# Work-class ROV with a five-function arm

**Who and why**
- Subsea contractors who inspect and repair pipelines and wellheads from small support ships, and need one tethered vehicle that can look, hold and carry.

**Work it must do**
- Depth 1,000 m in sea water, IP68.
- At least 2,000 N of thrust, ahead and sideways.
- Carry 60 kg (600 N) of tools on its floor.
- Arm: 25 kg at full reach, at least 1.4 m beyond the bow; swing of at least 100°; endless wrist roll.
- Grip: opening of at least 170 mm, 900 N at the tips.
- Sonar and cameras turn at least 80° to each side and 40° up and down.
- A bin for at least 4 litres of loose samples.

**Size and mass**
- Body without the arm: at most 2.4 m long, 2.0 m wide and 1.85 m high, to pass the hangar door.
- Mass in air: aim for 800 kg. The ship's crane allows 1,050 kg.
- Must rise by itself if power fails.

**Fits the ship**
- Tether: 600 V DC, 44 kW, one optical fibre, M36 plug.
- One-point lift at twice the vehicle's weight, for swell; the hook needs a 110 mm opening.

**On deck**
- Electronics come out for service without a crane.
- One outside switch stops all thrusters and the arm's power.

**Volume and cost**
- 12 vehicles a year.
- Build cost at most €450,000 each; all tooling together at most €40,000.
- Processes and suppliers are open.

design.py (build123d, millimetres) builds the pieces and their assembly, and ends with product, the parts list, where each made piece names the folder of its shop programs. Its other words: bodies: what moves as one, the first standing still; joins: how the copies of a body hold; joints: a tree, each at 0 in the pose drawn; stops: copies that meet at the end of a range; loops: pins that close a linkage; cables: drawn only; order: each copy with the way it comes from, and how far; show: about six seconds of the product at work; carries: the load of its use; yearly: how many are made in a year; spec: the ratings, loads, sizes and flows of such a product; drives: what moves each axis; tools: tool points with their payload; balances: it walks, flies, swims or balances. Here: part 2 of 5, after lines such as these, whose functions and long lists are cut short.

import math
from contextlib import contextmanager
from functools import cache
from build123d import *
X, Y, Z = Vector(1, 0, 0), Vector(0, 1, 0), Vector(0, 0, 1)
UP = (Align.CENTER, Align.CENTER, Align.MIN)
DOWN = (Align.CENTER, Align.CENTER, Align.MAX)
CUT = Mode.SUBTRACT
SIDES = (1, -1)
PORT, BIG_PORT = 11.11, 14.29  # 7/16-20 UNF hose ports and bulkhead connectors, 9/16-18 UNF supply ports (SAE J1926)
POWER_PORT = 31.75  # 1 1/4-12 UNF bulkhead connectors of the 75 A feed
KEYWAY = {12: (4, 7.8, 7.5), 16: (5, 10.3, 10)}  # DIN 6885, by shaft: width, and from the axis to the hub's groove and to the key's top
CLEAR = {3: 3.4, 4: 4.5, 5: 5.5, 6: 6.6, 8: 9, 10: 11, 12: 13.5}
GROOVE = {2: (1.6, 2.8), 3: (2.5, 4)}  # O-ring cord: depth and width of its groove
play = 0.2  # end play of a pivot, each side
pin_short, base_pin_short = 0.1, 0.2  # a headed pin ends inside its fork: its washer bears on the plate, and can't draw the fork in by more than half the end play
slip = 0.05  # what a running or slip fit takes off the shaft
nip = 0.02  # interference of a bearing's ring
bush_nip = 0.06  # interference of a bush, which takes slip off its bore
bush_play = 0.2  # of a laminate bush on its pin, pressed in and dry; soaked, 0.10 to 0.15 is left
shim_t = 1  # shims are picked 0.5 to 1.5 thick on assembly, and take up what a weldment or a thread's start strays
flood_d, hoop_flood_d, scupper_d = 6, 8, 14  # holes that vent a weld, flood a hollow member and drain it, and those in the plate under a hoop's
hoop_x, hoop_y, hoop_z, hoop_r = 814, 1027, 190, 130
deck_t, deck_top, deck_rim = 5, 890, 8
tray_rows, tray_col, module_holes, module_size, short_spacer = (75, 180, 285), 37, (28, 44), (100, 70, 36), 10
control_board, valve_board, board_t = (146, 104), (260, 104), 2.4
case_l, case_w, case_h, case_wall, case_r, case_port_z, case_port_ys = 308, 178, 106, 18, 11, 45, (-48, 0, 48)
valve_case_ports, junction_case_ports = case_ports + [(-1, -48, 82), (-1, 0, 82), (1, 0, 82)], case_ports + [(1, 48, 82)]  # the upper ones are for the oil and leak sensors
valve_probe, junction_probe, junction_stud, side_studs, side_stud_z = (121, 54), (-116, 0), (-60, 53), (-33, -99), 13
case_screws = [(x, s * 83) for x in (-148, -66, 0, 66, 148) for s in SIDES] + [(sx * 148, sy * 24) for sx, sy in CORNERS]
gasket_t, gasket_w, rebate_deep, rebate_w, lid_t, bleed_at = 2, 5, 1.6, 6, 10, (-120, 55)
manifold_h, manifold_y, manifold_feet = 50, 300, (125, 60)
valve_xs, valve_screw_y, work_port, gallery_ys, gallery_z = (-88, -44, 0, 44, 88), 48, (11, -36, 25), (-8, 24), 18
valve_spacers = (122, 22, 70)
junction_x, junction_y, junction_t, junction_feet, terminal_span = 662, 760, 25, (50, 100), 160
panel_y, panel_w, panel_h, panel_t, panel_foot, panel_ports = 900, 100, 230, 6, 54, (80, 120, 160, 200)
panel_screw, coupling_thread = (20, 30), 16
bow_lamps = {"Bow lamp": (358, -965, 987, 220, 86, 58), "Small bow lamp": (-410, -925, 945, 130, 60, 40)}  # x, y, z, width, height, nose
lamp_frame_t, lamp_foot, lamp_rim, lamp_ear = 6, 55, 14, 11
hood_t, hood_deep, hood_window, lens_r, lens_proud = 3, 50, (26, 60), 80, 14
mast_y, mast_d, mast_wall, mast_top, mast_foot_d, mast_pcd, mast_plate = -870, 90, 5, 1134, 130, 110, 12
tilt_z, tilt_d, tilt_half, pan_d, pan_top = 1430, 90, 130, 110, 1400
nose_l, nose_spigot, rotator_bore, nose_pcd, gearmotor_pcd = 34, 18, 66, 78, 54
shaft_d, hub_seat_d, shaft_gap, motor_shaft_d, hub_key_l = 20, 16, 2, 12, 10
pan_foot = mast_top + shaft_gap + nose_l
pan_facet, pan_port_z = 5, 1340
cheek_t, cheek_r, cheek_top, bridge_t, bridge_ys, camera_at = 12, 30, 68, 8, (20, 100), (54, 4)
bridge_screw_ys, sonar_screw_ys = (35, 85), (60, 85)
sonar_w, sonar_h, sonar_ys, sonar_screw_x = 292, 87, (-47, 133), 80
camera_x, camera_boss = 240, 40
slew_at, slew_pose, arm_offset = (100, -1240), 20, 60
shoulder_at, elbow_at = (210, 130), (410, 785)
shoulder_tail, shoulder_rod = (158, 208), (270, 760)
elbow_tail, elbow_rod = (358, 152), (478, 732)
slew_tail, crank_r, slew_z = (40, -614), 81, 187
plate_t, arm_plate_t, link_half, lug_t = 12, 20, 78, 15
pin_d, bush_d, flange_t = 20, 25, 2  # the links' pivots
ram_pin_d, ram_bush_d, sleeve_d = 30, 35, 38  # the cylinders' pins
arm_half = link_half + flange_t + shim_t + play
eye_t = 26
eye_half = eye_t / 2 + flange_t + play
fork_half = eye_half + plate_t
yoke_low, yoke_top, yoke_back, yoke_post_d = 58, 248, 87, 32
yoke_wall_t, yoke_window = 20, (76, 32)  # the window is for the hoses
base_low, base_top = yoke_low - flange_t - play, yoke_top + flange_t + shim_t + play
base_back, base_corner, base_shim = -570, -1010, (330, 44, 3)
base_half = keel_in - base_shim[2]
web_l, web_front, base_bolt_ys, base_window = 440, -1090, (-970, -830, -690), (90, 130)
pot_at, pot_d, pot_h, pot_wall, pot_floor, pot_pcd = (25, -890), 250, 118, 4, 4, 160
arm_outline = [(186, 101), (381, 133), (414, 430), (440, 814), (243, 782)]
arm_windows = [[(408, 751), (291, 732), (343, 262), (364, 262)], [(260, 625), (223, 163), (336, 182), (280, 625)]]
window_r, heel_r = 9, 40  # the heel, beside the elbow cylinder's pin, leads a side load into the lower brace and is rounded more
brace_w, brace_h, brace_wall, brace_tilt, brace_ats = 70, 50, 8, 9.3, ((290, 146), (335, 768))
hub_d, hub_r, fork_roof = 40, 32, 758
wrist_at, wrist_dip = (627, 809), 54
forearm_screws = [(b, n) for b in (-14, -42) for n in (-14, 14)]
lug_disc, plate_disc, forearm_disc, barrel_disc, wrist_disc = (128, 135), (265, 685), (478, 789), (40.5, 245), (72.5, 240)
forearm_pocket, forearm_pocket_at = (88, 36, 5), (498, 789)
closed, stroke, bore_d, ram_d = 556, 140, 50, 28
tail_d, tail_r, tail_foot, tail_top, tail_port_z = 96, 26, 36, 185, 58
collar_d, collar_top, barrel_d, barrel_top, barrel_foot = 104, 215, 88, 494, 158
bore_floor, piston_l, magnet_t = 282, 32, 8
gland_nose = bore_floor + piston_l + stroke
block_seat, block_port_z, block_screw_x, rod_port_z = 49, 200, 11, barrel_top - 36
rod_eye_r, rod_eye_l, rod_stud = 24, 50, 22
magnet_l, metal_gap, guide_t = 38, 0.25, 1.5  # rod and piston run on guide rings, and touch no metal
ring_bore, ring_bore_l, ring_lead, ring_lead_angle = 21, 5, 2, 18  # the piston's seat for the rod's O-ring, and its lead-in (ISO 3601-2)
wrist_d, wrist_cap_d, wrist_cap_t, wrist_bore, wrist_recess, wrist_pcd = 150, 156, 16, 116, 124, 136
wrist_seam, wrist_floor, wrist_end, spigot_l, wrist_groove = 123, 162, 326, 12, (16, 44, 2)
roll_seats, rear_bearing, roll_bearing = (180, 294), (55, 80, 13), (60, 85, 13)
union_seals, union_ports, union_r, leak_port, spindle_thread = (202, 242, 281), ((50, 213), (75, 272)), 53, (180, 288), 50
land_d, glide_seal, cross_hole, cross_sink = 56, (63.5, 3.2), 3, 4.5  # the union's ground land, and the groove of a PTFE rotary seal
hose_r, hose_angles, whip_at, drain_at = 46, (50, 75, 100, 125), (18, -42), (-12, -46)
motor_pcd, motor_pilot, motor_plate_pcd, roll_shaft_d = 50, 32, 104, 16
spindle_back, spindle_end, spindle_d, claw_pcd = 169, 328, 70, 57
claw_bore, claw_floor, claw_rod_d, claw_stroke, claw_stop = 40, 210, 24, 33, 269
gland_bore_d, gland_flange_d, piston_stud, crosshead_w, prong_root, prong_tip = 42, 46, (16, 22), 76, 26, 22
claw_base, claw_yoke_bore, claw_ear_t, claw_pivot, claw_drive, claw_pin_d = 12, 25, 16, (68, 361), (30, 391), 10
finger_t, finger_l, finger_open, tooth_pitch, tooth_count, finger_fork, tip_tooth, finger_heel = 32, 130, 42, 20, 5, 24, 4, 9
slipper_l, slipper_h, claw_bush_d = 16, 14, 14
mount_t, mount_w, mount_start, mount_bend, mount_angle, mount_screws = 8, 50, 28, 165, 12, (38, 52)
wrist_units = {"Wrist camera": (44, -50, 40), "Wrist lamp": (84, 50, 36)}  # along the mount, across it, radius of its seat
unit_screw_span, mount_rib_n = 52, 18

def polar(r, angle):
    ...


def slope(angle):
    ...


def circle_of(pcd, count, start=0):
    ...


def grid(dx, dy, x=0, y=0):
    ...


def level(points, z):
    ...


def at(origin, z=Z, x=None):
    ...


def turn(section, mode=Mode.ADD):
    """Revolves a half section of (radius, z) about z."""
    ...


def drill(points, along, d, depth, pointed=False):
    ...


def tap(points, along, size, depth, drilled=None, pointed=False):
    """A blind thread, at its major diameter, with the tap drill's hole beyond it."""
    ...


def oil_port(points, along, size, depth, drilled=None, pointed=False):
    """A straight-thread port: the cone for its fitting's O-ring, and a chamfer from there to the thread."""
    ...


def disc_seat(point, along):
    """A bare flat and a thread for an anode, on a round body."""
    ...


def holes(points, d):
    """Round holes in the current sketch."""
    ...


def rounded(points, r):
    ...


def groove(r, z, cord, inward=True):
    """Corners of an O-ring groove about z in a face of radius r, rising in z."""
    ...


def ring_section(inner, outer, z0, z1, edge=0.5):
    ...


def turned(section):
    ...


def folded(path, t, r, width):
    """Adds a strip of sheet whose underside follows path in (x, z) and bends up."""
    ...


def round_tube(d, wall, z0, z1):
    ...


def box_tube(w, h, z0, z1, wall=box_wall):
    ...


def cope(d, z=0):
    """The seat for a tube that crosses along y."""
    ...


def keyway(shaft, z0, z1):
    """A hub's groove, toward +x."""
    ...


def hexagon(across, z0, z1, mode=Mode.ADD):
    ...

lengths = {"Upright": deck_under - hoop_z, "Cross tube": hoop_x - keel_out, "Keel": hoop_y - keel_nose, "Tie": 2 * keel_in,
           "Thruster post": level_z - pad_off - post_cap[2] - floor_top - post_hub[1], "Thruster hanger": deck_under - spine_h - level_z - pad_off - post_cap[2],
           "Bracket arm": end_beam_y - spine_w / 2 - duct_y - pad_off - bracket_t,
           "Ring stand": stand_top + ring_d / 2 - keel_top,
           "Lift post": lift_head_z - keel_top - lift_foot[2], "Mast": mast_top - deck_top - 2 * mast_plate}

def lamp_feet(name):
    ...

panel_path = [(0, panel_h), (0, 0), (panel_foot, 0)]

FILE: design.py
def bare_board(size, screws, d):
    with BuildPart() as board:
        with BuildSketch():
            RectangleRounded(*size, 3)
            holes(screws, d)
        extrude(amount=board_t)
    return board.part


control_screws = grid(tray_col + module_holes[0], module_holes[1])
valve_screws = grid(*valve_spacers[:2])


def make_control_board():
    return bare_board(control_board, control_screws, 4.3)


def make_valve_board():
    return bare_board(valve_board, valve_screws, 4.3)


def case_outline():
    with BuildSketch() as outline:
        RectangleRounded(case_l, case_w, 6)
    return outline.sketch


def case_window(grown=0):
    with BuildSketch() as window:
        RectangleRounded(case_l - 2 * (case_wall - grown), case_w - 2 * (case_wall - grown), case_r + grown)
    return window.sketch


def case_wall_with(ports, threads, oil):
    """The wall of an oil-filled box, with its ports in both ends. A rebate in each rim takes a gasket; the land outside it stops the squeeze at 20%."""
    with BuildPart() as case:
        extrude(case_outline(), case_h)
        extrude(case_window(), case_h, mode=CUT)
        for z in (0, case_h - rebate_deep):
            extrude(Pos(0, 0, z) * case_window(rebate_w), rebate_deep, mode=CUT)
        drill(level(case_screws, 0), Z, CLEAR[6], case_h)
        for k, (size, (s, y, z)) in enumerate(zip(threads, ports)):
            (oil_port if k in oil else tap)([(s * case_l / 2, y, z)], -s * X, size, 14, case_wall + 2)
    return case.part


def make_valve_case():
    return case_wall_with(valve_case_ports, [PORT] * 9, oil=(5,))


def make_junction_case():
    with BuildPart() as case:
        add(case_wall_with(junction_case_ports, [POWER_PORT] * 2 + [BIG_PORT] + [PORT] * 4, oil=(3, 4, 5)))
        tap([(side_studs[1], -case_w / 2, side_stud_z)], Y, 6, 10)  # earth stud
    return case.part


def make_case_gasket():
    with BuildPart() as gasket:
        extrude(case_window(rebate_w - 0.1), gasket_t)
        extrude(case_window(rebate_w - 0.1 - gasket_w), gasket_t, mode=CUT)
    return gasket.part


def make_case_lid():
    """The box is bled at the port in its corner. The land that it is screwed down on is left bare, which bonds it to the wall."""
    with BuildPart() as lid:
        extrude(case_outline(), lid_t)
        drill(level(case_screws, 0), Z, CLEAR[6], lid_t)
        oil_port([(*bleed_at, lid_t)], -Z, PORT, lid_t)
    return lid.part


def make_manifold():
    """Pressure and return galleries run under five valves; each valve has two work ports toward the arm."""
    dx, riser_y, port_z = work_port
    work_xs = [x + s * dx for x in valve_xs for s in SIDES]
    with BuildPart() as block:
        extrude(case_outline(), manifold_h)
        for s in SIDES:
            oil_port([(s * case_l / 2, y, gallery_z) for y in gallery_ys], -s * X, BIG_PORT, 15, case_l / 2)
        oil_port([(x, -case_w / 2, port_z) for x in work_xs], Y, PORT, 14, case_w / 2 + riser_y + 4, pointed=True)
        drill([(x, riser_y, manifold_h) for x in work_xs], -Z, 5.5, manifold_h - port_z)
        drill([(x, y, manifold_h) for x in valve_xs for y in gallery_ys], -Z, 5.5, manifold_h - gallery_z)
        tap([(x, s * valve_screw_y, manifold_h) for x in valve_xs for s in SIDES], -Z, 5, 12)
        tap(level(case_screws, manifold_h), -Z, 6, 17)
        tap(level([*valve_screws, valve_probe], manifold_h), -Z, 4, 10)
        tap(level(grid(*manifold_feet), 0), Z, 8, 17)
    return block.part


def make_junction_base():
    with BuildPart() as base:
        extrude(case_outline(), junction_t)
        tap(level(case_screws, junction_t), -Z, 6, 17)
        tap([(s * terminal_span / 2, 0, junction_t) for s in SIDES], -Z, 6, 14)
        tap(level(grid(*junction_feet[::-1]), 0), Z, 8, 17)
        tap([(*junction_probe, junction_t)], -Z, 4, 10)
        tap([(*junction_stud, junction_t)], -Z, 6, 10)  # earth studs: inside for the cables' cores, outside for the strap
        tap([(side_studs[0], -case_w / 2, side_stud_z)], Y, 6, 10)
    return base.part


def make_fill_panel():
    with BuildPart() as panel:
        folded(panel_path, panel_t, panel_t * 1.5, panel_w)
        drill([(0, 0, z) for z in panel_ports], X, 11.5, panel_t)
        drill([(panel_foot - panel_screw[0], s * panel_screw[1], 0) for s in SIDES], Z, CLEAR[8], panel_t)
    return panel.part


# ================================================================ bow lamps' frames and the pan-tilt head
def lamp_frame_path(name):
    x, y, z, w, h, nose = bow_lamps[name]
    return [(0, z - deck_top + h / 2 + 2 * lamp_ear), (0, 0), (lamp_foot, 0)]


def lamp_frame(name):
    x, y, z, w, h, nose = bow_lamps[name]
    with BuildPart() as frame:
        folded(lamp_frame_path(name), lamp_frame_t, lamp_frame_t * 1.5, w + 2 * lamp_rim)
        with BuildSketch(Plane.YZ):
            with Locations((0, z - deck_top)):
                RectangleRounded(w + 1, h + 1, 25.5)
        extrude(amount=lamp_frame_t, mode=CUT)
        drill([(0, s * w / 4, z - deck_top + h / 2 + lamp_ear) for s in SIDES], X, CLEAR[6], lamp_frame_t)
        drill([(fy - y, fx - x, 0) for fx, fy in lamp_feet(name)], Z, CLEAR[6], lamp_frame_t)
    return frame.part


def make_lamp_frame():
    return lamp_frame("Bow lamp")


def make_small_lamp_frame():
    return lamp_frame("Small bow lamp")


hood_half, hood_h = bow_lamps["Bow lamp"][3] / 2 + lamp_rim - 2, bow_lamps["Bow lamp"][4] + 2 * lamp_ear - 4
hood_path = [(-hood_half, hood_h), (-hood_half, 0), (hood_half, 0), (hood_half, hood_h)]


def make_lamp_hood():
    """Guards the large lamp; it is drawn lying on its top."""
    with BuildPart() as hood:
        folded(hood_path, hood_t, hood_t * 1.5, hood_deep)
        with BuildSketch(Plane.YZ):
            with Locations((0, hood_h / 2 + 5)):
                RectangleRounded(*hood_window, 5)
        extrude(amount=hood_half, both=True, mode=CUT)
    return hood.part


def make_mast():
    with BuildPart() as mast:
        round_tube(mast_d, mast_wall, 0, lengths["Mast"])
        drill([(0, mast_d / 2, z) for z in (10, lengths["Mast"] - 10)], -Y, flood_d, 2 * mast_wall)
    return mast.part


def make_mast_foot():
    with BuildPart() as foot:
        with BuildSketch():
            Circle(mast_foot_d / 2)
            Circle(30, mode=CUT)
        extrude(amount=mast_plate)
        drill(level(circle_of(mast_pcd, 4, 45), 0), Z, 8, mast_plate)
    return foot.part


def make_mast_cap():
    with BuildPart() as cap:
        with BuildSketch():
            Circle(mast_d / 2)
            Circle(hub_seat_d / 2, mode=CUT)
        extrude(amount=mast_plate)
        keyway(hub_seat_d, 0, mast_plate)
    return cap.part


# a rotator's nose face is z = 0, and its motor lies toward -z
nose_back = -nose_l - nose_spigot
nose_seal_z, rotator_seats, rotator_key = -nose_l - 8, (-26, -50), (-50, -33)
nose_r = rotator_bore / 2 - slip
nose_section = [(21.5, nose_back), (nose_r - 1, nose_back), (nose_r, nose_back + 1), *groove(nose_r, nose_seal_z, 3), (nose_r, -nose_l), (tilt_d / 2 - 0.5, -nose_l), (tilt_d / 2, 0.5 - nose_l),
                (tilt_d / 2, -2), (tilt_d / 2 - 2, 0), (18, 0), (17.5, -0.5), (17.5, -7), (16, -7), (16, -14), (21 - nip / 2, -14), (21 - nip / 2, nose_back + 0.5)]
shaft_end = shaft_gap + cheek_t - 0.5
journal_r, hub_seat_r = shaft_d / 2 + 0.005, hub_seat_d / 2 - 0.015  # k5, and f7 in the keyed hub
key_floor, key_z = KEYWAY[hub_seat_d][2] - KEYWAY[hub_seat_d][0], shaft_gap + cheek_t - hub_key_l - play  # the washer shuts the key in
rotator_shaft_section = [(motor_shaft_d / 2, -50), (9.5, -50), (journal_r, -49.5), (journal_r, -38), (13, -38), (13, -26), (journal_r, -26), (journal_r, -14), (shaft_d / 2, -13),
                         (shaft_d / 2, shaft_gap), (hub_seat_r, shaft_gap), (hub_seat_r, shaft_end - 0.5), (hub_seat_r - 0.5, shaft_end), (0, shaft_end), (0, -24), (motor_shaft_d / 2, -24)]
thrust_ring_section = [(10.2, 0), (43, 0), (43, shaft_gap - 0.4), (42.7, shaft_gap - 0.1), (10.2, shaft_gap - 0.1)]
tilt_l = 2 * tilt_half - nose_l - play
stub_end = -tilt_l - flange_t - cheek_t - 2 * play
tilt_section = [(0, stub_end), (9.5, stub_end), (10 - slip / 2, stub_end + 0.5), (10 - slip / 2, -tilt_l), (tilt_d / 2 - 2, -tilt_l), (tilt_d / 2, 2 - tilt_l), (tilt_d / 2, -0.5), (tilt_d / 2 - 0.5, 0),
                (rotator_bore / 2 + 1, 0), (rotator_bore / 2, -2), (rotator_bore / 2, -170), (0, -170)]
pan_l, head_bleed_z = pan_top - pan_foot, -150
pan_section = [(8, -pan_l), (pan_d / 2, -pan_l), (pan_d / 2, -3), (pan_d / 2 - 3, 0), (rotator_bore / 2 + 1, 0), (rotator_bore / 2, -2), (rotator_bore / 2, -155), (8, -155)]


def make_rotator_nose():
    with BuildPart() as nose:
        turn(nose_section)
        drill(level(circle_of(nose_pcd, 4, 45), 0), -Z, CLEAR[4], nose_l)
        drill(level(circle_of(nose_pcd, 4, 45), 0), -Z, 7.5, 6)
        tap(level(circle_of(gearmotor_pcd, 4), nose_back), Z, 4, 8)
    return nose.part


def make_rotator_shaft():
    with BuildPart() as shaft:
        turn(rotator_shaft_section)
        with BuildSketch(Plane.XZ.offset(key_floor)):
            with Locations((0, key_z + hub_key_l)):
                SlotOverall(2 * hub_key_l, KEYWAY[hub_seat_d][0], rotation=90)
        extrude(amount=hub_seat_d, mode=CUT)
        tap([(0, 0, shaft_end)], -Z, 6, 17)
        keyway(motor_shaft_d, *rotator_key)
    return shaft.part


def make_thrust_ring():
    """Lies under the pan rotator's nose, and takes a knock on the head off its shaft."""
    return turned(thrust_ring_section)


def make_tilt_housing():
    with BuildPart() as housing:
        turn(tilt_section)
        tap(level(circle_of(nose_pcd, 4, 45), 0), -Z, 4, 14)
        tap([(0, 0, stub_end)], Z, 8, 18)
        drill([(-tilt_d / 2, 0, nose_l - tilt_half)], X, 16, 20)  # the tilt motor's leads
        tap([(tilt_d / 2, 0, head_bleed_z)], -X, 6, 10, 16)  # the head is bled at its top
    return housing.part


def make_pan_housing():
    """Its far end is coped to the tilt housing; +x faces the bow."""
    with BuildPart() as housing:
        turn(pan_section)
        cope(tilt_d, pan_foot - tilt_z)
        with Locations(Location((pan_d / 2, 0, -10), (0, pan_facet, 0))):
            Box(60, 2 * pan_d, 2 * pan_l, align=(Align.MIN, Align.CENTER, Align.MAX), mode=CUT)
        tap(level(circle_of(nose_pcd, 4, 45), 0), -Z, 4, 14)
        for way, port in ((X, tap), (-Y, oil_port)):  # for the motors' leads, and for the oil that fills both housings
            drill([Z * (pan_foot - pan_port_z) - way * pan_d / 2], way, 24, 2)
            port([Z * (pan_foot - pan_port_z) - way * (pan_d / 2 - 2)], way, PORT, 15, pan_d / 2 - 7, pointed=True)
    return housing.part


def cheek(driven):
    """x runs aft from the tilt axis, y up."""
    with BuildPart() as plate:
        with BuildSketch() as side:
            Polygon((-cheek_r, -cheek_r), (camera_at[0] + 20, -cheek_r), (bridge_ys[1], cheek_top), (bridge_ys[0], cheek_top), (-cheek_r, 15), align=None)
            fillet([v for v in side.vertices() if v.Y < cheek_top - 1], 22)
            holes([camera_at], CLEAR[8])
            holes([(0, 0)], hub_seat_d if driven else bush_d)
        extrude(amount=cheek_t)
        if driven:
            keyway(hub_seat_d, 0, cheek_t)
        tap([(y, cheek_top, cheek_t / 2) for y in bridge_screw_ys], -Y, 5, 14)
    return plate.part


def make_drive_cheek():
    return cheek(True)


def make_idle_cheek():
    return cheek(False)


def make_bridge():
    with BuildPart() as bridge:
        with BuildSketch():
            with Locations((0, sum(bridge_ys) / 2)):
                RectangleRounded(2 * (tilt_half + shaft_gap + cheek_t), bridge_ys[1] - bridge_ys[0], 3)
        extrude(amount=bridge_t)
        drill([(s * (tilt_half + shaft_gap + cheek_t / 2), y, 0) for s in SIDES for y in bridge_screw_ys], Z, CLEAR[5], bridge_t)
        drill([(s * sonar_screw_x, y, 0) for s in SIDES for y in sonar_screw_ys], Z, CLEAR[6], bridge_t)
    return bridge.part


camera_arm_section = ring_section(CLEAR[8], 30, 0, camera_x - camera_boss - tilt_half - shaft_gap - cheek_t)


def make_camera_arm():
    return turned(camera_arm_section)


# ================================================================ arm: base, yoke and links
def make_base_plate():
    """Top and bottom of the arm's base, in the vehicle's x and y."""
    sx, sy = slew_at
    with BuildPart() as plate:
        with BuildSketch() as plan:
            Polygon((base_half, base_back), (-base_half, base_back), (-base_half, base_corner), (base_half, sy - 129), align=None)
            fillet(plan.vertices().sort_by(Axis.Y)[0], base_half - sx)
            chamfer(plan.vertices().sort_by(Axis.Y)[-2:], 15)  # leads it in between the keels
            add(rounded([(-75, base_corner - 15), (85, base_corner - 15), (85, sy + 12)], 15), mode=CUT)
            with Locations((-70, base_back - 110)):
                RectangleRounded(*base_window, 15, mode=CUT)
            holes([slew_at], pin_d)
            holes([slew_tail], ram_pin_d)
            holes([(pot_at[0] + x, pot_at[1] + y) for x, y in circle_of(pot_pcd, 4, 45)], 6)
        extrude(amount=plate_t)
    return plate.part


def make_base_web():
    """x runs aft from its front edge, y is the height above the z = 0 of the sizes above."""
    with BuildPart() as web:
        with BuildSketch():
            with Locations((web_l / 2, (base_low + base_top) / 2)):
                Rectangle(web_l, base_top - base_low)
            with Locations((60, base_low + 55)):
                SlotOverall(80, 70, rotation=90, mode=CUT)
            holes([(y - web_front, hoop_z) for y in base_bolt_ys], CLEAR[12])
        extrude(amount=plate_t)
    return web.part


def make_base_shim():
    """Fills the gap between the arm's base and a keel; it is cut from sheet of 1 to 5 mm, to suit the two weldments."""
    with BuildPart() as shim:
        with BuildSketch():
            RectangleRounded(*base_shim[:2], 5)
            holes([(y - base_bolt_ys[1], 0) for y in base_bolt_ys], CLEAR[12])
        extrude(amount=base_shim[2])
    return shim.part


pot_section = [(pot_d / 2 - 8, 0), (pot_d / 2 - 8 + pot_wall, 0), (pot_d / 2 - 8 + pot_wall, pot_h - 10), (pot_d / 2, pot_h - 6), (pot_d / 2, pot_h - 1), (pot_d / 2 - 1, pot_h),
               (pot_d / 2 - 6, pot_h), (pot_d / 2 - 8, pot_h - 2)]


def make_sample_pot():
    return turned(pot_section)


def make_pot_floor():
    with BuildPart() as floor:
        with BuildSketch():
            Circle(pot_d / 2 - 8.2)
            holes(circle_of(pot_pcd, 4, 45), CLEAR[6])
        extrude(amount=pot_floor)
    return floor.part


yoke_near, yoke_far = link_half - arm_offset, -link_half - arm_offset


def make_yoke_deck():
    """x runs ahead from the slew axis."""
    with BuildPart() as plate:
        with BuildSketch() as plan:
            Polygon((yoke_back, yoke_far), (yoke_back, yoke_near), (45, 28), (-45, 28), (yoke_back - 30, yoke_far), align=None)
            fillet(plan.vertices().sort_by(Axis.X)[0], 28)
            with Locations((yoke_back, -arm_offset)):
                RectangleRounded(56, 64, 20, mode=CUT)
            holes([(0, 0)], bush_d)
        extrude(amount=plate_t)
    return plate.part


def make_yoke_wall():
    """Open at the top and near the foot for the hoses."""
    with BuildPart() as wall:
        with BuildSketch():
            with Locations((0, (yoke_low + yoke_top) / 2)):
                Rectangle(2 * link_half, yoke_top - yoke_low)
            with Locations((0, yoke_top)):
                RectangleRounded(64, 190, 15, mode=CUT)
            with Locations((0, yoke_low + 31)):
                RectangleRounded(*yoke_window, 6, mode=CUT)
        extrude(amount=yoke_wall_t)
    return wall.part


def make_yoke_lug():
    front = yoke_back + yoke_wall_t
    with BuildPart() as lug:
        with BuildSketch() as side:
            Polygon((front, yoke_low + plate_t), (shoulder_at[0] + 45, 104), (shoulder_tail[0] + 20, 240), (front, 240), align=None)
            fillet(side.vertices().sort_by(Axis.X)[-2:], 26)
            holes([shoulder_at], bush_d)
            holes([shoulder_tail], ram_pin_d)
            holes([lug_disc], 6)
        extrude(amount=lug_t)
    return lug.part


def make_yoke_post():
    with BuildPart() as post:
        round_tube(yoke_post_d, 3, yoke_low + plate_t, yoke_top - plate_t)
    return post.part


def make_slew_crank():
    """Leads the slew cylinder's force straight into the yoke's wall."""
    with BuildPart() as crank:
        with BuildSketch() as plan:
            Polygon((yoke_back, yoke_far), (yoke_back, yoke_near), (45, 28), (-28, 28), (-28, -crank_r - 28), (yoke_back - 30, yoke_far), align=None)
            fillet(plan.vertices().sort_by(Axis.X)[:2], 28)
            with Locations((yoke_back, -arm_offset)):
                RectangleRounded(72, 64, 10, mode=CUT)
            Circle(yoke_post_d / 2 + 0.15, mode=CUT)
            holes([(0, -crank_r)], ram_pin_d)
        extrude(amount=plate_t)
    return crank.part


def make_arm_plate():
    with BuildPart() as plate:
        with BuildSketch():
            add(rounded(arm_outline, 20))
            add(rounded(arm_windows[0], window_r), mode=CUT)
            with BuildSketch(mode=CUT) as window:
                Polygon(*arm_windows[1], align=None)
                fillet(window.vertices().sort_by_distance((*elbow_tail, 0))[1:], window_r)
                fillet(window.vertices().sort_by_distance((*elbow_tail, 0))[0], heel_r)
            holes([shoulder_at, elbow_at], pin_d)
            holes([shoulder_rod, elbow_tail], ram_pin_d)
            holes([plate_disc], 6)
        extrude(amount=arm_plate_t)
    return plate.part


def make_arm_brace():
    """Welded between the two plates at each end of the upper arm; the pair carries the slew cylinder's torque."""
    with BuildPart() as brace:
        box_tube(brace_w, brace_h, -arm_half, arm_half, brace_wall)
        drill([(0, brace_h / 2, s * (arm_half - 20)) for s in SIDES], -Y, flood_d, brace_h)
    return brace.part


wrist_a, wrist_b = Vector(*polar(1, -wrist_dip)), Vector(*polar(1, 90 - wrist_dip))  # along the wrist and across it
wrist_face = [Vector(wrist_at) + wrist_b * b for b in (-76, 2)]


def make_forearm():
    (eu, ez), (ru, rz) = elbow_at, elbow_rod
    with BuildPart() as forearm:
        with BuildSketch() as side:
            corners = [(eu - hub_r, ez + hub_r), (eu - hub_r, ez - hub_r), (ru - 34, ez - hub_r), (ru - 22, rz - 30), (ru + 22, rz - 22), (ru + 30, rz - 2),
                       tuple(wrist_face[0])[:2], tuple(wrist_face[1])[:2], (600, 828)]
            Polygon(*corners[::-1], align=None)
            for picked, r in (((0, 1), hub_r - 2), ((3, 4), 18), ((2, 5), 12), ((8,), 10)):
                fillet([side.vertices().sort_by_distance((*corners[k], 0))[0] for k in picked], r)
            holes([elbow_at], hub_d)
            holes([elbow_rod], ram_pin_d)
        extrude(amount=fork_half, both=True)
        with Locations((ru, fork_roof, 0)):
            Box(300, 100, 2 * eye_half, align=(Align.CENTER, Align.MAX, Align.CENTER), mode=CUT)
        for s in SIDES:
            with BuildSketch(Plane.XY.offset(s * fork_half)):
                with Locations(forearm_pocket_at):
                    RectangleRounded(*forearm_pocket[:2], 7)
            extrude(amount=-s * forearm_pocket[2], mode=CUT)
        tap([(*forearm_disc, fork_half - forearm_pocket[2])], -Z, 6, 10)
        tap([Vector(wrist_at) + wrist_b * b + Z * n for b, n in forearm_screws], -wrist_a, 8, 20)
    return forearm.part


hub_section = [(bush_d / 2, -link_half), (hub_d / 2 - 1, -link_half), (hub_d / 2 + 0.03, 3 - link_half), (hub_d / 2 + 0.03, fork_half), (22, fork_half), (22, link_half - 1), (21, link_half),
               (bush_d / 2, link_half), (bush_d / 2, link_half - 14), (11, link_half - 15), (11, 15 - link_half), (bush_d / 2, 14 - link_half)]
base_grip, arm_grip = base_top - base_low + 2 * plate_t, 2 * (arm_half + arm_plate_t)
pins = {"Kingpin": (pin_d, base_grip, 8), "Anchor pin": (ram_pin_d, base_grip, 10), "Tail pin": (ram_pin_d, 2 * link_half, 10), "Eye pin": (ram_pin_d, 2 * fork_half, 10),
        "Arm pin": (pin_d, arm_grip, 8), "Ram pin": (ram_pin_d, arm_grip, 10)}  # diameter, grip, screw
sleeve_lengths = {"Long sleeve": arm_half - eye_half, "Short sleeve": link_half - lug_t - eye_half, "Slew sleeve": slew_z - eye_half - base_low}


def bush_section(d, seat):
    bore, tight, flange = (d + bush_play) / 2, (seat + bush_nip) / 2, seat / 2 + 4.5
    return [(bore, -plate_t), (seat / 2 - 0.3, -plate_t), (tight, 1 - plate_t), (tight, 0), (flange, 0), (flange, flange_t), (bore + 0.5, flange_t), (bore, flange_t - 0.5)]


def pin_section(name):
    d, grip, _ = pins[name]
    r, end = (d - slip) / 2, (base_pin_short if grip == base_grip else pin_short) - grip
    return [(0, end), (r - 1, end), (r, end + 1), (r, 0), (d / 2 + 4, 0), (d / 2 + 4, 2.5), (d / 2 + 3, 3.5), (0, 3.5)]


def sleeve_section(name):
    return ring_section(ram_pin_d + 0.2, sleeve_d, 0, sleeve_lengths[name] - 0.1)


def make_elbow_hub():
    return turned(hub_section)


def make_bush():
    return turned(bush_section(pin_d, bush_d))


def make_ram_bush():
    return turned(bush_section(ram_pin_d, ram_bush_d))


def headed_pin(name):
    _, _, screw = pins[name]
    with BuildPart() as pin:
        turn(pin_section(name))
        tap([(0, 0, pin_section(name)[0][1])], Z, screw, 2 * screw + 2)
    return pin.part


def make_arm_pin():
    return headed_pin("Arm pin")


def make_ram_pin():
    return headed_pin("Ram pin")


def make_kingpin():
    return headed_pin("Kingpin")


def make_anchor_pin():
    return headed_pin("Anchor pin")


def make_tail_pin():
    return headed_pin("Tail pin")


def make_eye_pin():
    return headed_pin("Eye pin")


def make_long_sleeve():
    return turned(sleeve_section("Long sleeve"))


def make_short_sleeve():
    return turned(sleeve_section("Short sleeve"))


def make_slew_sleeve():
    return turned(sleeve_section("Slew sleeve"))


# ================================================================ cylinder: drawn shut, pins along x, valve block toward -y
tail_seal_z, piston_seal_z, gland_seal_z, tail_rim = 180, bore_floor + piston_l / 2, barrel_top - 25, tail_top - shim_t
ram_shoulder, gland_thread, gland_top, probe_end = closed - rod_eye_l, barrel_top - 16, barrel_top + 10, barrel_foot + 278
piston_top, rod_foot = bore_floor + piston_l, bore_floor + magnet_t
piston_thread = piston_top - ring_bore_l
rod_ring_top, rod_ring_root, rod_collar_r = piston_thread + GROOVE[2][1], ring_bore / 2 - GROOVE[2][0], ring_bore / 2 - 2 * slip  # the collar keeps the ring off the lead-in
tail_section = [(0, -tail_r), (tail_d / 2, -tail_r), (tail_d / 2, tail_rim - 0.5), (tail_d / 2 - 0.5, tail_rim), (38.7, tail_rim), (38, tail_rim - 1.5), (38, 175), (36, 175),
                (36, 157), (36.4, 157), (36.4, 152), (34, 152), (34, 46), (0, 46)]
magnet_well = rod_foot - magnet_l - 4
barrel_section = [(9.9, barrel_foot), (34.5, barrel_foot), (36, barrel_foot + 1.5), (36, 171), (34.5, 171), (34.5, 175), (38 - slip, 175), *groove(38 - slip, tail_seal_z, 2), (38 - slip, tail_top),
                  (collar_d / 2 - 1, tail_top), (collar_d / 2, tail_top + 1), (collar_d / 2, collar_top - 1), (collar_d / 2 - 1, collar_top), (barrel_d / 2, collar_top),
                  (barrel_d / 2, barrel_top - 2), (barrel_d / 2 - 2, barrel_top), (28, barrel_top), (28, gland_thread + 2), (28.4, gland_thread + 2), (28.4, gland_thread - 2),
                  (bore_d / 2 + 0.7, gland_thread - 2), (bore_d / 2, gland_thread - 3.5), (bore_d / 2, bore_floor),
                  (20, bore_floor), (20, bore_floor - 1), (11, bore_floor - 1), (11, magnet_well), (8.25, magnet_well), (8.25, 176), (9, 176),  # the step lets oil behind a piston that lies on the floor
                  (9, barrel_foot + 3.3), (9.9, barrel_foot + 2.4)]  # ISO 6149-1 M18 x 1.5
gland_r, piston_r, gland_bore = (bore_d - slip) / 2, bore_d / 2 - metal_gap, ram_d / 2 + metal_gap
gland_grooves = {"Rod seal": (18, barrel_top - 29, 6.3), "Rod guide": (ram_d / 2 + guide_t, barrel_top - 19, 15), "Rod wiper": (18, barrel_top + 1, 5)}  # root radius, start, width
piston_grooves = [(bore_d / 2 - guide_t, bore_floor + 3, 5.6), (21.25, piston_seal_z - 1.6, 3.2), (bore_d / 2 - guide_t, piston_top - 8.6, 5.6)]


def grooves(r, rows):
    """Corners of square grooves in a face of radius r, rising in z."""
    return [p for root, z, wide in rows for p in ((r, z), (root, z), (root, z + wide), (r, z + wide))]


gland_section = [(gland_bore, gland_nose), (17, gland_nose), (17, gland_seal_z - 7), (gland_r - 1, gland_seal_z - 7), (gland_r, gland_seal_z - 6), *groove(gland_r, gland_seal_z, 3),
                 (gland_r, gland_thread), (26.5, gland_thread), (28, gland_thread + 1.5), (28, barrel_top - 4), (26.5, barrel_top - 4), (26.5, barrel_top), (32, barrel_top),
                 (32, gland_top - 1), (31, gland_top), (16, gland_top), (16, gland_top - 4), *grooves(gland_bore, gland_grooves.values())[-2::-1]]
piston_section = [(10, bore_floor), (piston_r - 1, bore_floor), (piston_r, bore_floor + 1), *grooves(piston_r, piston_grooves),
                  (piston_r, piston_top - 1), (piston_r - 1, piston_top), (ring_bore / 2 + ring_lead * slope(ring_lead_angle), piston_top), (ring_bore / 2, piston_top - ring_lead),
                  (ring_bore / 2, piston_thread), (10, piston_thread)]
ram_section = [(6.5, rod_foot), (9, rod_foot), (10, rod_foot + 1), (10, piston_thread), (rod_ring_root, piston_thread), (rod_ring_root, rod_ring_top), (rod_collar_r, rod_ring_top),
               (rod_collar_r, piston_top), (ram_d / 2 - 0.5, piston_top), (ram_d / 2, piston_top + 0.5),
               (ram_d / 2, ram_shoulder - 2), (ram_d / 2 - 1, ram_shoulder), (6.6, ram_shoulder), (6.6, ram_shoulder + 4), (8, ram_shoulder + 4), (8, ram_shoulder + rod_stud - 1.5),
               (6.5, ram_shoulder + rod_stud), (0, ram_shoulder + rod_stud), (0, probe_end + 2), (6.5, probe_end + 2)]

def make_cylinder_tail():
    """Houses the stroke transducer; M72 x 2 to the barrel, drawn tight on the shim that sets the check block square to the pin."""
    with BuildPart() as tail:
        turn(tail_section)
        with Locations(*[(s * (eye_t / 2 + 30), 0, tail_foot) for s in SIDES]):
            Box(60, 2 * tail_d, 2 * tail_d, align=DOWN, mode=CUT)
        with BuildSketch(Plane.YZ) as waste:
            with Locations((0, tail_foot)):
                Rectangle(2 * tail_d, 2 * tail_d, align=(Align.CENTER, Align.MAX))
            SlotCenterPoint((0, tail_foot), (0, 0), 2 * tail_r - 2, mode=CUT)
            fillet([v for v in waste.vertices() if abs(v.Y - tail_foot) < 0.1 and abs(v.X) < tail_r], 11)
        extrude(amount=tail_d, both=True, mode=CUT)
        drill([(eye_t / 2, 0, 0)], -X, ram_bush_d, eye_t)
        drill([(0, -tail_d / 2, tail_port_z)], Y, 20, 2)
        drill([(0, -tail_d / 2, tail_port_z)], Y, PORT, 16)
    return tail.part


def make_cylinder_barrel():
    with BuildPart() as barrel:
        turn(barrel_section)
        with Locations((0, -block_seat, block_port_z)):
            Box(collar_d, 10, 40, align=(Align.CENTER, Align.MAX, Align.CENTER), mode=CUT)
        drill([(0, -block_seat, block_port_z)], Y, 5.5, block_seat)
        tap([(s * block_screw_x, -block_seat, block_port_z) for s in SIDES], Y, 5, 12)
        drill([(0, -barrel_d / 2, rod_port_z)], Y, 20, 2)
        drill([(0, 2 - barrel_d / 2, rod_port_z)], Y, 3, 20)
        oil_port([(0, 2 - barrel_d / 2, rod_port_z)], Y, PORT, 10, 12)
        disc_seat((barrel_disc[0], 0, barrel_disc[1]), -X)
    return barrel.part


def make_cylinder_gland():
    with BuildPart() as gland:
        turn(gland_section)
        drill(level(circle_of(50, 2), gland_top), -Z, 5.5, 5, pointed=True)  # pin spanner
    return gland.part


def make_piston():
    return turned(piston_section)


def make_piston_rod():
    """Bored for the transducer's probe."""
    return turned(ram_section)


def make_rod_eye():
    """Of the rod's own steel, since no anode reaches it. Its shank points to -y."""
    with BuildPart() as eye:
        with BuildSketch() as side:
            Circle(rod_eye_r)
            with Locations((0, -rod_eye_l / 2)):
                Rectangle(32, rod_eye_l)
            fillet([v for v in side.vertices() if -rod_eye_r < v.Y < -1], 12)
            holes([(0, 0)], ram_bush_d)
        extrude(amount=eye_t / 2, both=True)
        tap([(0, -rod_eye_l, 0)], Y, 16, rod_stud + 2, rod_stud + 5)
    return eye.part


# ================================================================ wrist and claw: z runs from the wrist's rear face to the fingers
cap_in, cap_seal_z = wrist_cap_t + spigot_l, wrist_cap_t + 5
spigot_a, spigot_b = wrist_bore / 2 - slip, wrist_recess / 2 - slip
wrist_cap_section = [(0, 0), (wrist_cap_d / 2 - 2, 0), (wrist_cap_d / 2, 2), (wrist_cap_d / 2, wrist_cap_t - 0.4), (wrist_cap_d / 2 - 0.4, wrist_cap_t), (spigot_a, wrist_cap_t), *groove(spigot_a, cap_seal_z, 2), (spigot_a, cap_in - 1), (spigot_a - 1, cap_in), (0, cap_in)]
seam_seal_z = wrist_seam + 5
motor_housing_section = [(wrist_bore / 2 + 0.7, wrist_cap_t), (wrist_d / 2, wrist_cap_t), (wrist_d / 2, wrist_seam - 0.5), (wrist_d / 2 - 0.5, wrist_seam), (spigot_b, wrist_seam), *groove(spigot_b, seam_seal_z, 2),
                         (spigot_b, wrist_seam + spigot_l - 1), (spigot_b - 1, wrist_seam + spigot_l), (wrist_bore / 2, wrist_seam + spigot_l), (wrist_bore / 2, wrist_cap_t + 1.5)]
seat_r, rear_seat_r, roll_w = (roll_bearing[1] - nip) / 2, (rear_bearing[1] - nip) / 2, roll_bearing[2]
land_r, spindle_socket, roll_key = land_d / 2 + 0.1, claw_floor - 10, (spindle_back, spindle_back + 24)
rear_end, spindle_head = roll_seats[0] + roll_w, roll_seats[1] + roll_w
union_grooves = sorted([(glide_seal[0] / 2, z - glide_seal[1] / 2, glide_seal[1]) for z in union_seals] + [(land_r + 2, z - 3, 6) for _, z in union_ports], key=lambda row: row[1])
bearing_housing_section = [(wrist_recess / 2 + 0.7, wrist_seam), (wrist_d / 2 - 0.5, wrist_seam), (wrist_d / 2, wrist_seam + 0.5), (wrist_d / 2, wrist_end - 3), (wrist_d / 2 - 3, wrist_end),
                           (seat_r + 0.5, wrist_end), (seat_r, wrist_end - 1), (seat_r, roll_seats[1]), (38, roll_seats[1]), (38, roll_seats[1] - 2), (31, roll_seats[1] - 2), (31, leak_port[1] - 3),
                           (land_r, leak_port[1] - 3), *grooves(land_r, union_grooves)[::-1], (land_r, rear_end + 2), (36, rear_end + 2), (36, rear_end), (rear_seat_r, rear_end),
                           (rear_seat_r, wrist_floor + 0.5), (rear_seat_r + 0.5, wrist_floor), (wrist_recess / 2, wrist_floor), (wrist_recess / 2, wrist_seam + 1.5)]
# The spindle steps up from its thread by the rear seat and the land to the front seat: the front bearing passes clear over the land, and 15 degree cones lead the land into the seals.
spindle_r, rear_r, thread_r = (roll_bearing[0] + nip) / 2, (rear_bearing[0] + nip) / 2, spindle_thread / 2  # both bearings go on warm
land_zs, gland_flange_z = (rear_end + 3, roll_seats[1] - 3), spindle_end - 4
spindle_section = [(roll_shaft_d / 2, spindle_back), (thread_r - 1.2, spindle_back), (thread_r, spindle_back + 1.2), (thread_r, roll_seats[0] - 2.5), (thread_r - 1.2, roll_seats[0] - 2.5), (thread_r - 1.2, roll_seats[0] + 0.5),
                   (rear_r - 0.8, roll_seats[0] + 0.5), (rear_r, roll_seats[0] + 3.5), (rear_r, rear_end + 1), (land_d / 2, land_zs[0]), (land_d / 2, land_zs[1]), (spindle_r, roll_seats[1] + 0.5),
                   (spindle_r, spindle_head), (spindle_d / 2 - 1, spindle_head), (spindle_d / 2, spindle_head + 1), (spindle_d / 2, spindle_end - 1), (spindle_d / 2 - 1, spindle_end),
                   (gland_flange_d / 2 + 0.1, spindle_end), (gland_flange_d / 2 + 0.1, gland_flange_z), (gland_bore_d / 2 + 0.7, gland_flange_z), (gland_bore_d / 2, gland_flange_z - 2.5),
                   (gland_bore_d / 2, claw_stop + 1), (claw_bore / 2, claw_stop - 3), (claw_bore / 2, claw_floor), (0, claw_floor), (0, spindle_socket), (roll_shaft_d / 2, spindle_socket)]
claw_r, claw_gland_r, claw_guide_r = (claw_bore - slip) / 2, (gland_bore_d - slip) / 2, (claw_rod_d + slip) / 2
claw_piston_z, claw_piston_back, claw_gland_seal_z, claw_rod_seal_z = claw_stop - 10, claw_stop - 20, 286, 318
crosshead_heel, flat_runout, finger_hole = 17, 2, claw_pin_d - 0.03
crosshead_back, stud_r = claw_drive[1] - crosshead_heel, piston_stud[0] / 2
claw_bush_r, claw_bush_bore = claw_bush_d / 2 + 0.02, (claw_pin_d + 0.1) / 2
claw_bush_section = [(claw_bush_bore, -claw_ear_t / 2), (claw_bush_r, -claw_ear_t / 2), (claw_bush_r, claw_ear_t / 2 - 0.3), (claw_bush_r - 0.3, claw_ear_t / 2), (claw_bush_bore, claw_ear_t / 2)]
claw_piston_section = [(0, claw_floor + claw_stroke), (10, claw_floor + claw_stroke), (10, claw_piston_back), (claw_r - 1, claw_piston_back), (claw_r, claw_piston_back + 1), *groove(claw_r, claw_piston_z, 3),
                       (claw_r, claw_stop - 1), (claw_r - 1, claw_stop), (6.6, claw_stop), (6.6, claw_stop + 4), (stud_r, claw_stop + 4), (stud_r, claw_stop + piston_stud[1] - 1.5),
                       (stud_r - 1.5, claw_stop + piston_stud[1]), (0, claw_stop + piston_stud[1])]
shank_section = [(0, claw_stop), (claw_rod_d / 2 - 0.8, claw_stop), (claw_rod_d / 2, claw_stop + 3), (claw_rod_d / 2, crosshead_back), (0, crosshead_back)]
claw_gland_section = [(claw_guide_r, claw_stop), (16, claw_stop), (16, 277), (claw_gland_r - 1, 277), (claw_gland_r, 278), *groove(claw_gland_r, claw_gland_seal_z, 3), (claw_gland_r, gland_flange_z),
                      (gland_flange_d / 2, gland_flange_z), (gland_flange_d / 2, spindle_end), (claw_guide_r, spindle_end), *groove(claw_guide_r, claw_rod_seal_z, 2, False)[::-1]]
wrist_screws, leak_d = circle_of(wrist_pcd, 6, 30), 12
wrist_ports = [*(polar(hose_r, a) for a in hose_angles), drain_at]  # claw, roll motor, and the drain that keeps the housing full of oil
mount_path = [(mount_start, 0), (mount_bend, 0), (mount_bend + polar(130, mount_angle)[0], polar(130, mount_angle)[1])]
mount_leg = Location((mount_bend, 0, 0), (0, -mount_angle, 0))


def make_wrist_cap():
    with BuildPart() as cap:
        turn(wrist_cap_section)
        drill(level(wrist_screws, 0), Z, CLEAR[6], wrist_cap_t)
        drill(level(forearm_screws, 0), Z, CLEAR[8], cap_in)
        tap([(*whip_at, 0)], Z, PORT, 15, cap_in)
        oil_port(level(wrist_ports, 0), Z, PORT, cap_in)
        tap([(b, 0, 0) for b in mount_screws], Z, 6, 14)
    return cap.part


def make_motor_housing():
    with BuildPart() as housing:
        turn(motor_housing_section)
        drill(level(wrist_screws, wrist_cap_t), Z, CLEAR[6], wrist_seam - wrist_cap_t)
        with BuildSketch(Plane.XZ.offset(wrist_d / 2 - wrist_groove[2])):
            with Locations((0, wrist_cap_t + wrist_groove[1] / 2 + 4)):
                RectangleRounded(*wrist_groove[:2], 4.5)
        extrude(amount=wrist_groove[2], mode=CUT)
    return housing.part


def make_bearing_housing():
    """With the spindle it makes the rotary union: two drillings feed the claw between three PTFE rotary seals, which drag 12 N m at 100 bar.
    A third keeps the front bearing and the lip seal in compensated oil, and drains what weeps."""
    with BuildPart() as housing:
        turn(bearing_housing_section)
        tap(level(wrist_screws, wrist_seam), Z, 6, 19)
        tap(level(circle_of(motor_plate_pcd, 3, 30), wrist_floor), Z, 6, 15)
        for angle, z in union_ports:
            oil_port([(*polar(union_r, angle), wrist_floor)], Z, PORT, 14, z + 4 - wrist_floor, pointed=True)
        drill([(*polar(union_r, leak_port[0]), wrist_floor)], Z, leak_d, leak_port[1] + 3 - wrist_floor, pointed=True)
        for angle, z in (*union_ports, leak_port):
            tap([(*polar(wrist_d / 2, angle), z)], -Vector(*polar(1, angle)), 6, 10, wrist_d / 2 - land_r + 1)
        disc_seat((0, *wrist_disc), -Y)
    return housing.part


def make_motor_plate():
    with BuildPart() as plate:
        with BuildSketch():
            Circle(wrist_recess / 2 - 0.2)
            Circle(motor_pilot / 2, mode=CUT)
            with Locations(Location(polar(union_r + 10, sum(angle for angle, _ in union_ports) / 2), sum(angle for angle, _ in union_ports) / 2)):
                RectangleRounded(46, 46, 8, mode=CUT)  # room for the two hose fittings
        extrude(amount=plate_t)
        drill(level(circle_of(motor_plate_pcd, 3, 30) + circle_of(motor_pcd, 3) + [polar(union_r, leak_port[0])], 0), Z, CLEAR[6], plate_t)
    return plate.part


def make_spindle():
    """The roll axis's shaft, and the claw's cylinder. The yoke's threads end 8 mm short of the head's shoulder."""
    with BuildPart() as spindle:
        turn(spindle_section)
        for _, z in union_ports:
            drill([(land_d / 2, 0, z)], -X, cross_hole, land_d / 2 - 10)
            with Locations(at((land_d / 2, 0, z), -X)):  # no edge cuts the seals on its way in
                Cone(cross_sink / 2, 0, cross_sink / 2, align=UP, mode=CUT)
        keyway(roll_shaft_d, *roll_key)
        tap(level(circle_of(claw_pcd, 4, 45), spindle_end), -Z, 6, 13)
    return spindle.part


def make_claw_piston():
    with BuildPart() as piston:
        turn(claw_piston_section)
        drill(level(circle_of(28, 2), claw_piston_back), Z, 5.5, 4, pointed=True)  # pin spanner
    return piston.part


def make_claw_gland():
    """Guides the crosshead's shank over 59 mm."""
    return turned(claw_gland_section)


def make_claw_yoke():
    """z = 0 lies on the spindle's end."""
    b, z = claw_pivot[0], claw_pivot[1] - spindle_end
    with BuildPart() as yoke:
        with BuildSketch():
            add(rounded([(88, -20), (88, 20), (25, 37), (-25, 37), (-88, 20), (-88, -20), (-25, -37), (25, -37)], 10))
            Circle(claw_yoke_bore / 2, mode=CUT)
        extrude(amount=claw_base)
        with BuildSketch(Plane.XY.offset(claw_base)):
            with Locations((b, 0), (-b, 0)):
                RectangleRounded(28, claw_ear_t, 2)
        extrude(amount=z + 13 - claw_base)
        drill([(s * b, claw_ear_t / 2, z) for s in SIDES], -Y, claw_bush_d, claw_ear_t)
        drill(level(circle_of(claw_pcd, 4, 45), claw_base), -Z, CLEAR[6], claw_base)
        drill(level(circle_of(claw_pcd, 4, 45), claw_base), -Z, 11, 6.5)
    return yoke.part


def make_claw_bush():
    return turned(claw_bush_section)


def make_crosshead():
    """One piece with its shank, which takes the fingers' uneven load to the gland: 183 N m and the full grip give 175 MPa.
    Its two open slots take the slippers on the fingers' drive pins; the front prongs carry the grip, the rear ones open the claw."""
    half = crosshead_w / 2
    with BuildPart() as crosshead:
        with BuildSketch(Plane.XZ):
            with Locations((0, claw_drive[1])):
                add(rounded([(-half, -crosshead_heel), (half, -crosshead_heel), (half, prong_tip), (12, prong_root), (-12, prong_root), (-half, prong_tip)], 3))
            with Locations((40, claw_drive[1]), (-40, claw_drive[1])):
                RectangleRounded(59, slipper_h + 0.1, 3.2, mode=CUT)
        extrude(amount=claw_ear_t / 2, both=True)
        turn(shank_section)
        with Locations(*[(0, s * claw_ear_t, crosshead_back) for s in SIDES]):
            Box(claw_rod_d, claw_ear_t, flat_runout, align=DOWN, mode=CUT)
        tap([(0, 0, claw_stop)], Z, piston_stud[0], piston_stud[1] + 3, pointed=True)
    return crosshead.part


def make_claw_slipper():
    """Spreads a drive pin's load over the crosshead's slot."""
    with BuildPart() as slipper:
        with BuildSketch():
            RectangleRounded(slipper_l, slipper_h, 3)
            Circle((claw_pin_d + 0.1) / 2, mode=CUT)
        extrude(amount=claw_ear_t / 2, both=True)
    return slipper.part


finger_drive = tuple((Vector(claw_drive[1] - claw_pivot[1], claw_drive[0] - claw_pivot[0])).rotate(Axis.Z, -finger_open))[:2]


def make_finger():
    """Drawn shut about its pivot: x toward the tip, the teeth toward -y. The tip's tooth stands proud on half the width, and passes that of the other finger."""
    face = 0.6 - claw_pivot[0]
    with BuildPart() as finger:
        with BuildSketch() as side:
            corners = [(-16, 20), (-15, face + finger_heel), (finger_l - tooth_count * tooth_pitch - 8, face + finger_heel), (finger_l - tooth_count * tooth_pitch - 3, face), (finger_l + 3, face), (finger_l + 3, face + 11), (22, 8)]
            Polygon(*corners, align=None)
            for picked, r in (((0, 1), 12), ((2, 6), 10), ((5,), 5)):
                fillet([side.vertices().sort_by_distance((*corners[k], 0))[0] for k in picked], r)
            with Locations((finger_l + 3, face)):
                Rectangle(8, tip_tooth, align=Align.MAX)
            holes([(finger_l - (k + 0.5) * tooth_pitch, face - 3.5) for k in range(tooth_count)], 18)
            holes([(0, 0), finger_drive], finger_hole)
        extrude(amount=finger_t / 2, both=True)
        with Locations((finger_l, face + tip_tooth - 0.5, 0.5)):
            Box(tooth_pitch, 20, finger_t, align=(Align.CENTER, Align.MAX, Align.MAX), mode=CUT)
        with Locations((finger_fork, 0, 0)):
            Box(100, 200, claw_ear_t + 2 * play, align=(Align.MAX, Align.CENTER, Align.CENTER), mode=CUT)
    return finger.part


def make_camera_mount():
    seats = [(u, n, r) for u, n, r in wrist_units.values()]
    with BuildPart() as mount:
        folded([*mount_path[:2], (mount_bend + polar(20, mount_angle)[0], polar(20, mount_angle)[1])], mount_t, 2 * mount_t, mount_w)
        with BuildSketch(Plane(mount_leg)):
            with Locations((56, 0)):
                Rectangle(76, mount_w)
            for u, n, r in seats:
                with Locations((u, n)):
                    Circle(r)
            for u, n, r in seats:
                holes([(u, n)], 28)
                holes([(u + s * unit_screw_span / 2, n) for s in SIDES], CLEAR[5])
        extrude(amount=mount_t)
        drill([(b, 0, 0) for b in mount_screws], Z, CLEAR[6], mount_t)
    return mount.part


def make_mount_rib():
    """Stiffens the camera's mount and lies along the wrist tube."""
    foot = wrist_d / 2 + 0.5
    with BuildPart() as rib:
        with BuildSketch() as side:
            Polygon((foot + 4, 0), (mount_bend - 10, 0), (mount_bend - 10, 8), (foot + 14, 40), (foot + 12, 135), (foot, 135), (foot, 22), (foot + 4, 18), align=None)
        extrude(amount=mount_t)
    return rib.part


# ================================================================ bought parts, to their catalogue sizes
HEAD = {4: 7, 5: 8.5, 6: 10, 8: 13, 10: 16, 12: 18}
KEY = {4: 3, 5: 4, 6: 5, 8: 6, 10: 8, 12: 10}
WASHER = {6: (6.4, 12, 1.6), 10: (10.5, 20, 2), 12: (13, 24, 2.5)}
WIDE_WASHER = {6: (6.6, 22, 2), 8: (8.4, 24, 2), 10: (11, 34, 3)}
NUT = {8: (13, 6.8, 9.2), 10: (16, 8.4, 11.4), 12: (18, 10.8, 14.4)}
plug_tip, elbow_out, fitting_tip, supply_tip, union_tip = 58, (15, 20), 26, 34, 10  # where a cable or hose leaves each
lug_palm, lug_tip, power_thread, fibre_thread, union_l = 2, (24, 0, 3), 13, 11, 42


def shank(d, length):
    return [(0, -length), (d / 2 - 0.6, -length), (d / 2, 0.6 - length), (d / 2, 0)]


def cap_screw(d, length):
    with BuildPart() as screw:
        turn([*shank(d, length), (HEAD[d] / 2, 0), (HEAD[d] / 2, 0.9 * d), (0.45 * HEAD[d], d), (0, d)])
        hexagon(KEY[d], 0.45 * d, d, CUT)
    return screw.part


def button_screw(d, length):
    with BuildPart() as screw:
        turn([*shank(d, length), *[(r * d / 8, z * d / 8) for r, z in ((7, 0), (7, 0.7), (6.3, 1.8), (4.8, 3.4), (3, 4.4), (0, 4.4))]])
        hexagon(d / 2 + 1, 0.225 * d, 0.55 * d, CUT)
    return screw.part


def sealing_plug(d, length):
    with BuildPart() as plug:
        turn([*shank(d, length), (0, 0)])
        hexagon(d / 2, -0.4 * length, 0, CUT)
    return plug.part


def earth_lug():
    with BuildPart() as lug:
        with BuildSketch():
            SlotCenterPoint((3, 0), (0, 0), 12)
            Circle(3.2, mode=CUT)
        extrude(amount=lug_palm)
        with Locations(at((9, 0, lug_tip[2]), X)):
            Cylinder(2.9, lug_tip[0] - 9, align=UP)
    return lug.part


def collared(r, z0, z1, gap=0):
    """A motor's shaft from inside its case, whose face lies at z0."""
    return [(0, z0 - 6 - gap), (r + 2 + gap, z0 - 6 - gap), (r + 2 + gap, z0 - 2 + gap), (r + gap, z0 - 2 + gap), (r + gap, z1), (0, z1)]


def keyed_shaft(d, z0, z1, key_from, key_to):
    """A motor's shaft, g6, with its parallel key toward +x. It slips into its reamed hub, so no force of fitting goes through the motor."""
    wide, _, top = KEYWAY[d]
    with BuildPart() as shaft:
        turn(collared(d / 2 - 0.01, z0, z1))
        with BuildSketch(Plane.YZ):
            with Locations((0, (key_from + key_to) / 2)):
                SlotOverall(key_to - key_from, wide - 0.03, rotation=90)
        extrude(amount=top)
    return shaft.part


def parallel_key():
    """Lies in a rotator shaft's coordinates."""
    wide = KEYWAY[hub_seat_d][0]
    with BuildPart() as key:
        with BuildSketch(Plane.XZ.offset(key_floor)):
            with Locations((0, key_z + hub_key_l / 2)):
                SlotOverall(hub_key_l, wide - 0.02, rotation=90)
        extrude(amount=wide)
    return key.part


def port_nut():
    with BuildPart() as nut:
        hexagon(17, 0, 6)
        drill([(0, 0, 0)], Z, PORT, 6)
    return nut.part


def lock_nut(d):
    across, high, over = NUT[d]
    with BuildPart() as nut:
        hexagon(across, 0, high)
        Cylinder(0.46 * across, over, align=UP)
        Cylinder(d / 2, over, align=UP, mode=CUT)
    return nut.part


def ring(inner, outer, high):
    return turned([(inner / 2, 0), (outer / 2, 0), (outer / 2, high), (inner / 2, high)])


def race(seat, track, high, edge=0.6):
    """One ring of a ball bearing, chamfered on its seat."""
    r, off = seat / 2, math.copysign(edge, track - seat)
    return turned([(r + off, 0), (track / 2, 0), (track / 2, high), (r + off, high), (r, high - edge), (r, edge)])


def dowel(d, length):
    return turned([(0, 0), (0.4 * d, 0), (d / 2, 0.1 * d), (d / 2, length - 0.1 * d), (0.4 * d, length), (0, length)])


def o_ring(bore, cord):
    with BuildPart() as seal:
        Torus((bore + cord) / 2, cord / 2)
    return seal.part


def lip_seal(shaft, outer, high):
    r = shaft / 2
    return turned([(outer / 2, 0), (outer / 2, high), (r + 1, high), (r + 1, high - 2), (r - 0.3, 2), (r + 1, 0), (r + 2.5, 0), (r + 2.5, high - 2), (outer / 2 - 2, high - 2), (outer / 2 - 2, 0)])


def rod_seal():
    r = ram_d / 2
    return turned([(r - 0.4, 0.2), (r + 1, 0.2), (r + 2, 3), (r + 3, 0.2), (r + 4.4, 0.2), (r + 3.9, 6), (r + 0.1, 6)])


def guide_ring(inner, outer, high):
    """Split, so that it springs into its groove."""
    with BuildPart() as band:
        add(ring(inner, outer, high))
        Box(outer, 2, high, align=(Align.MIN, Align.CENTER, Align.MIN), mode=CUT)
    return band.part


def rod_wiper():
    r = ram_d / 2
    return turned([(r + 0.3, 0.1), (r + 4.2, 0.1), (r + 4.2, 4.9), (r + 1.8, 4.9), (r + 0.8, 8.5), (r - 0.4, 8.5), (r + 0.3, 4.9)])


def port_part(thread, across, top, long=9):
    """A connector or fitting: thread toward -z, a hexagon, and the section above it."""
    with BuildPart() as part:
        turn([*shank(thread, long), *top])
        hexagon(across, 0, 6)
    return part.part


def elbow():
    with BuildPart() as part:
        add(port_part(PORT, 14, [(7, 0), (7, elbow_out[0] + 7), (0, elbow_out[0] + 7)]))
        with Locations(at((0, 0, elbow_out[0]), X)):
            Cylinder(5.5, elbow_out[1], align=UP)
    return part.part


def hex_spacer(high):
    with BuildPart() as spacer:
        turn([*shank(4, 6 if high > 20 else 4), (0, 0)])
        hexagon(7, 0, high)
        drill([(0, 0, high)], -Z, 4, 8)
    return spacer.part


def eye_nut():
    with BuildPart() as nut:
        Cone(12.5, 10, 13, align=UP)
        with Locations(at((0, 0, 27), Y)):
            Torus(17.5, 4.5)
        drill([(0, 0, 0)], Z, 10, 12.5)
    return nut.part
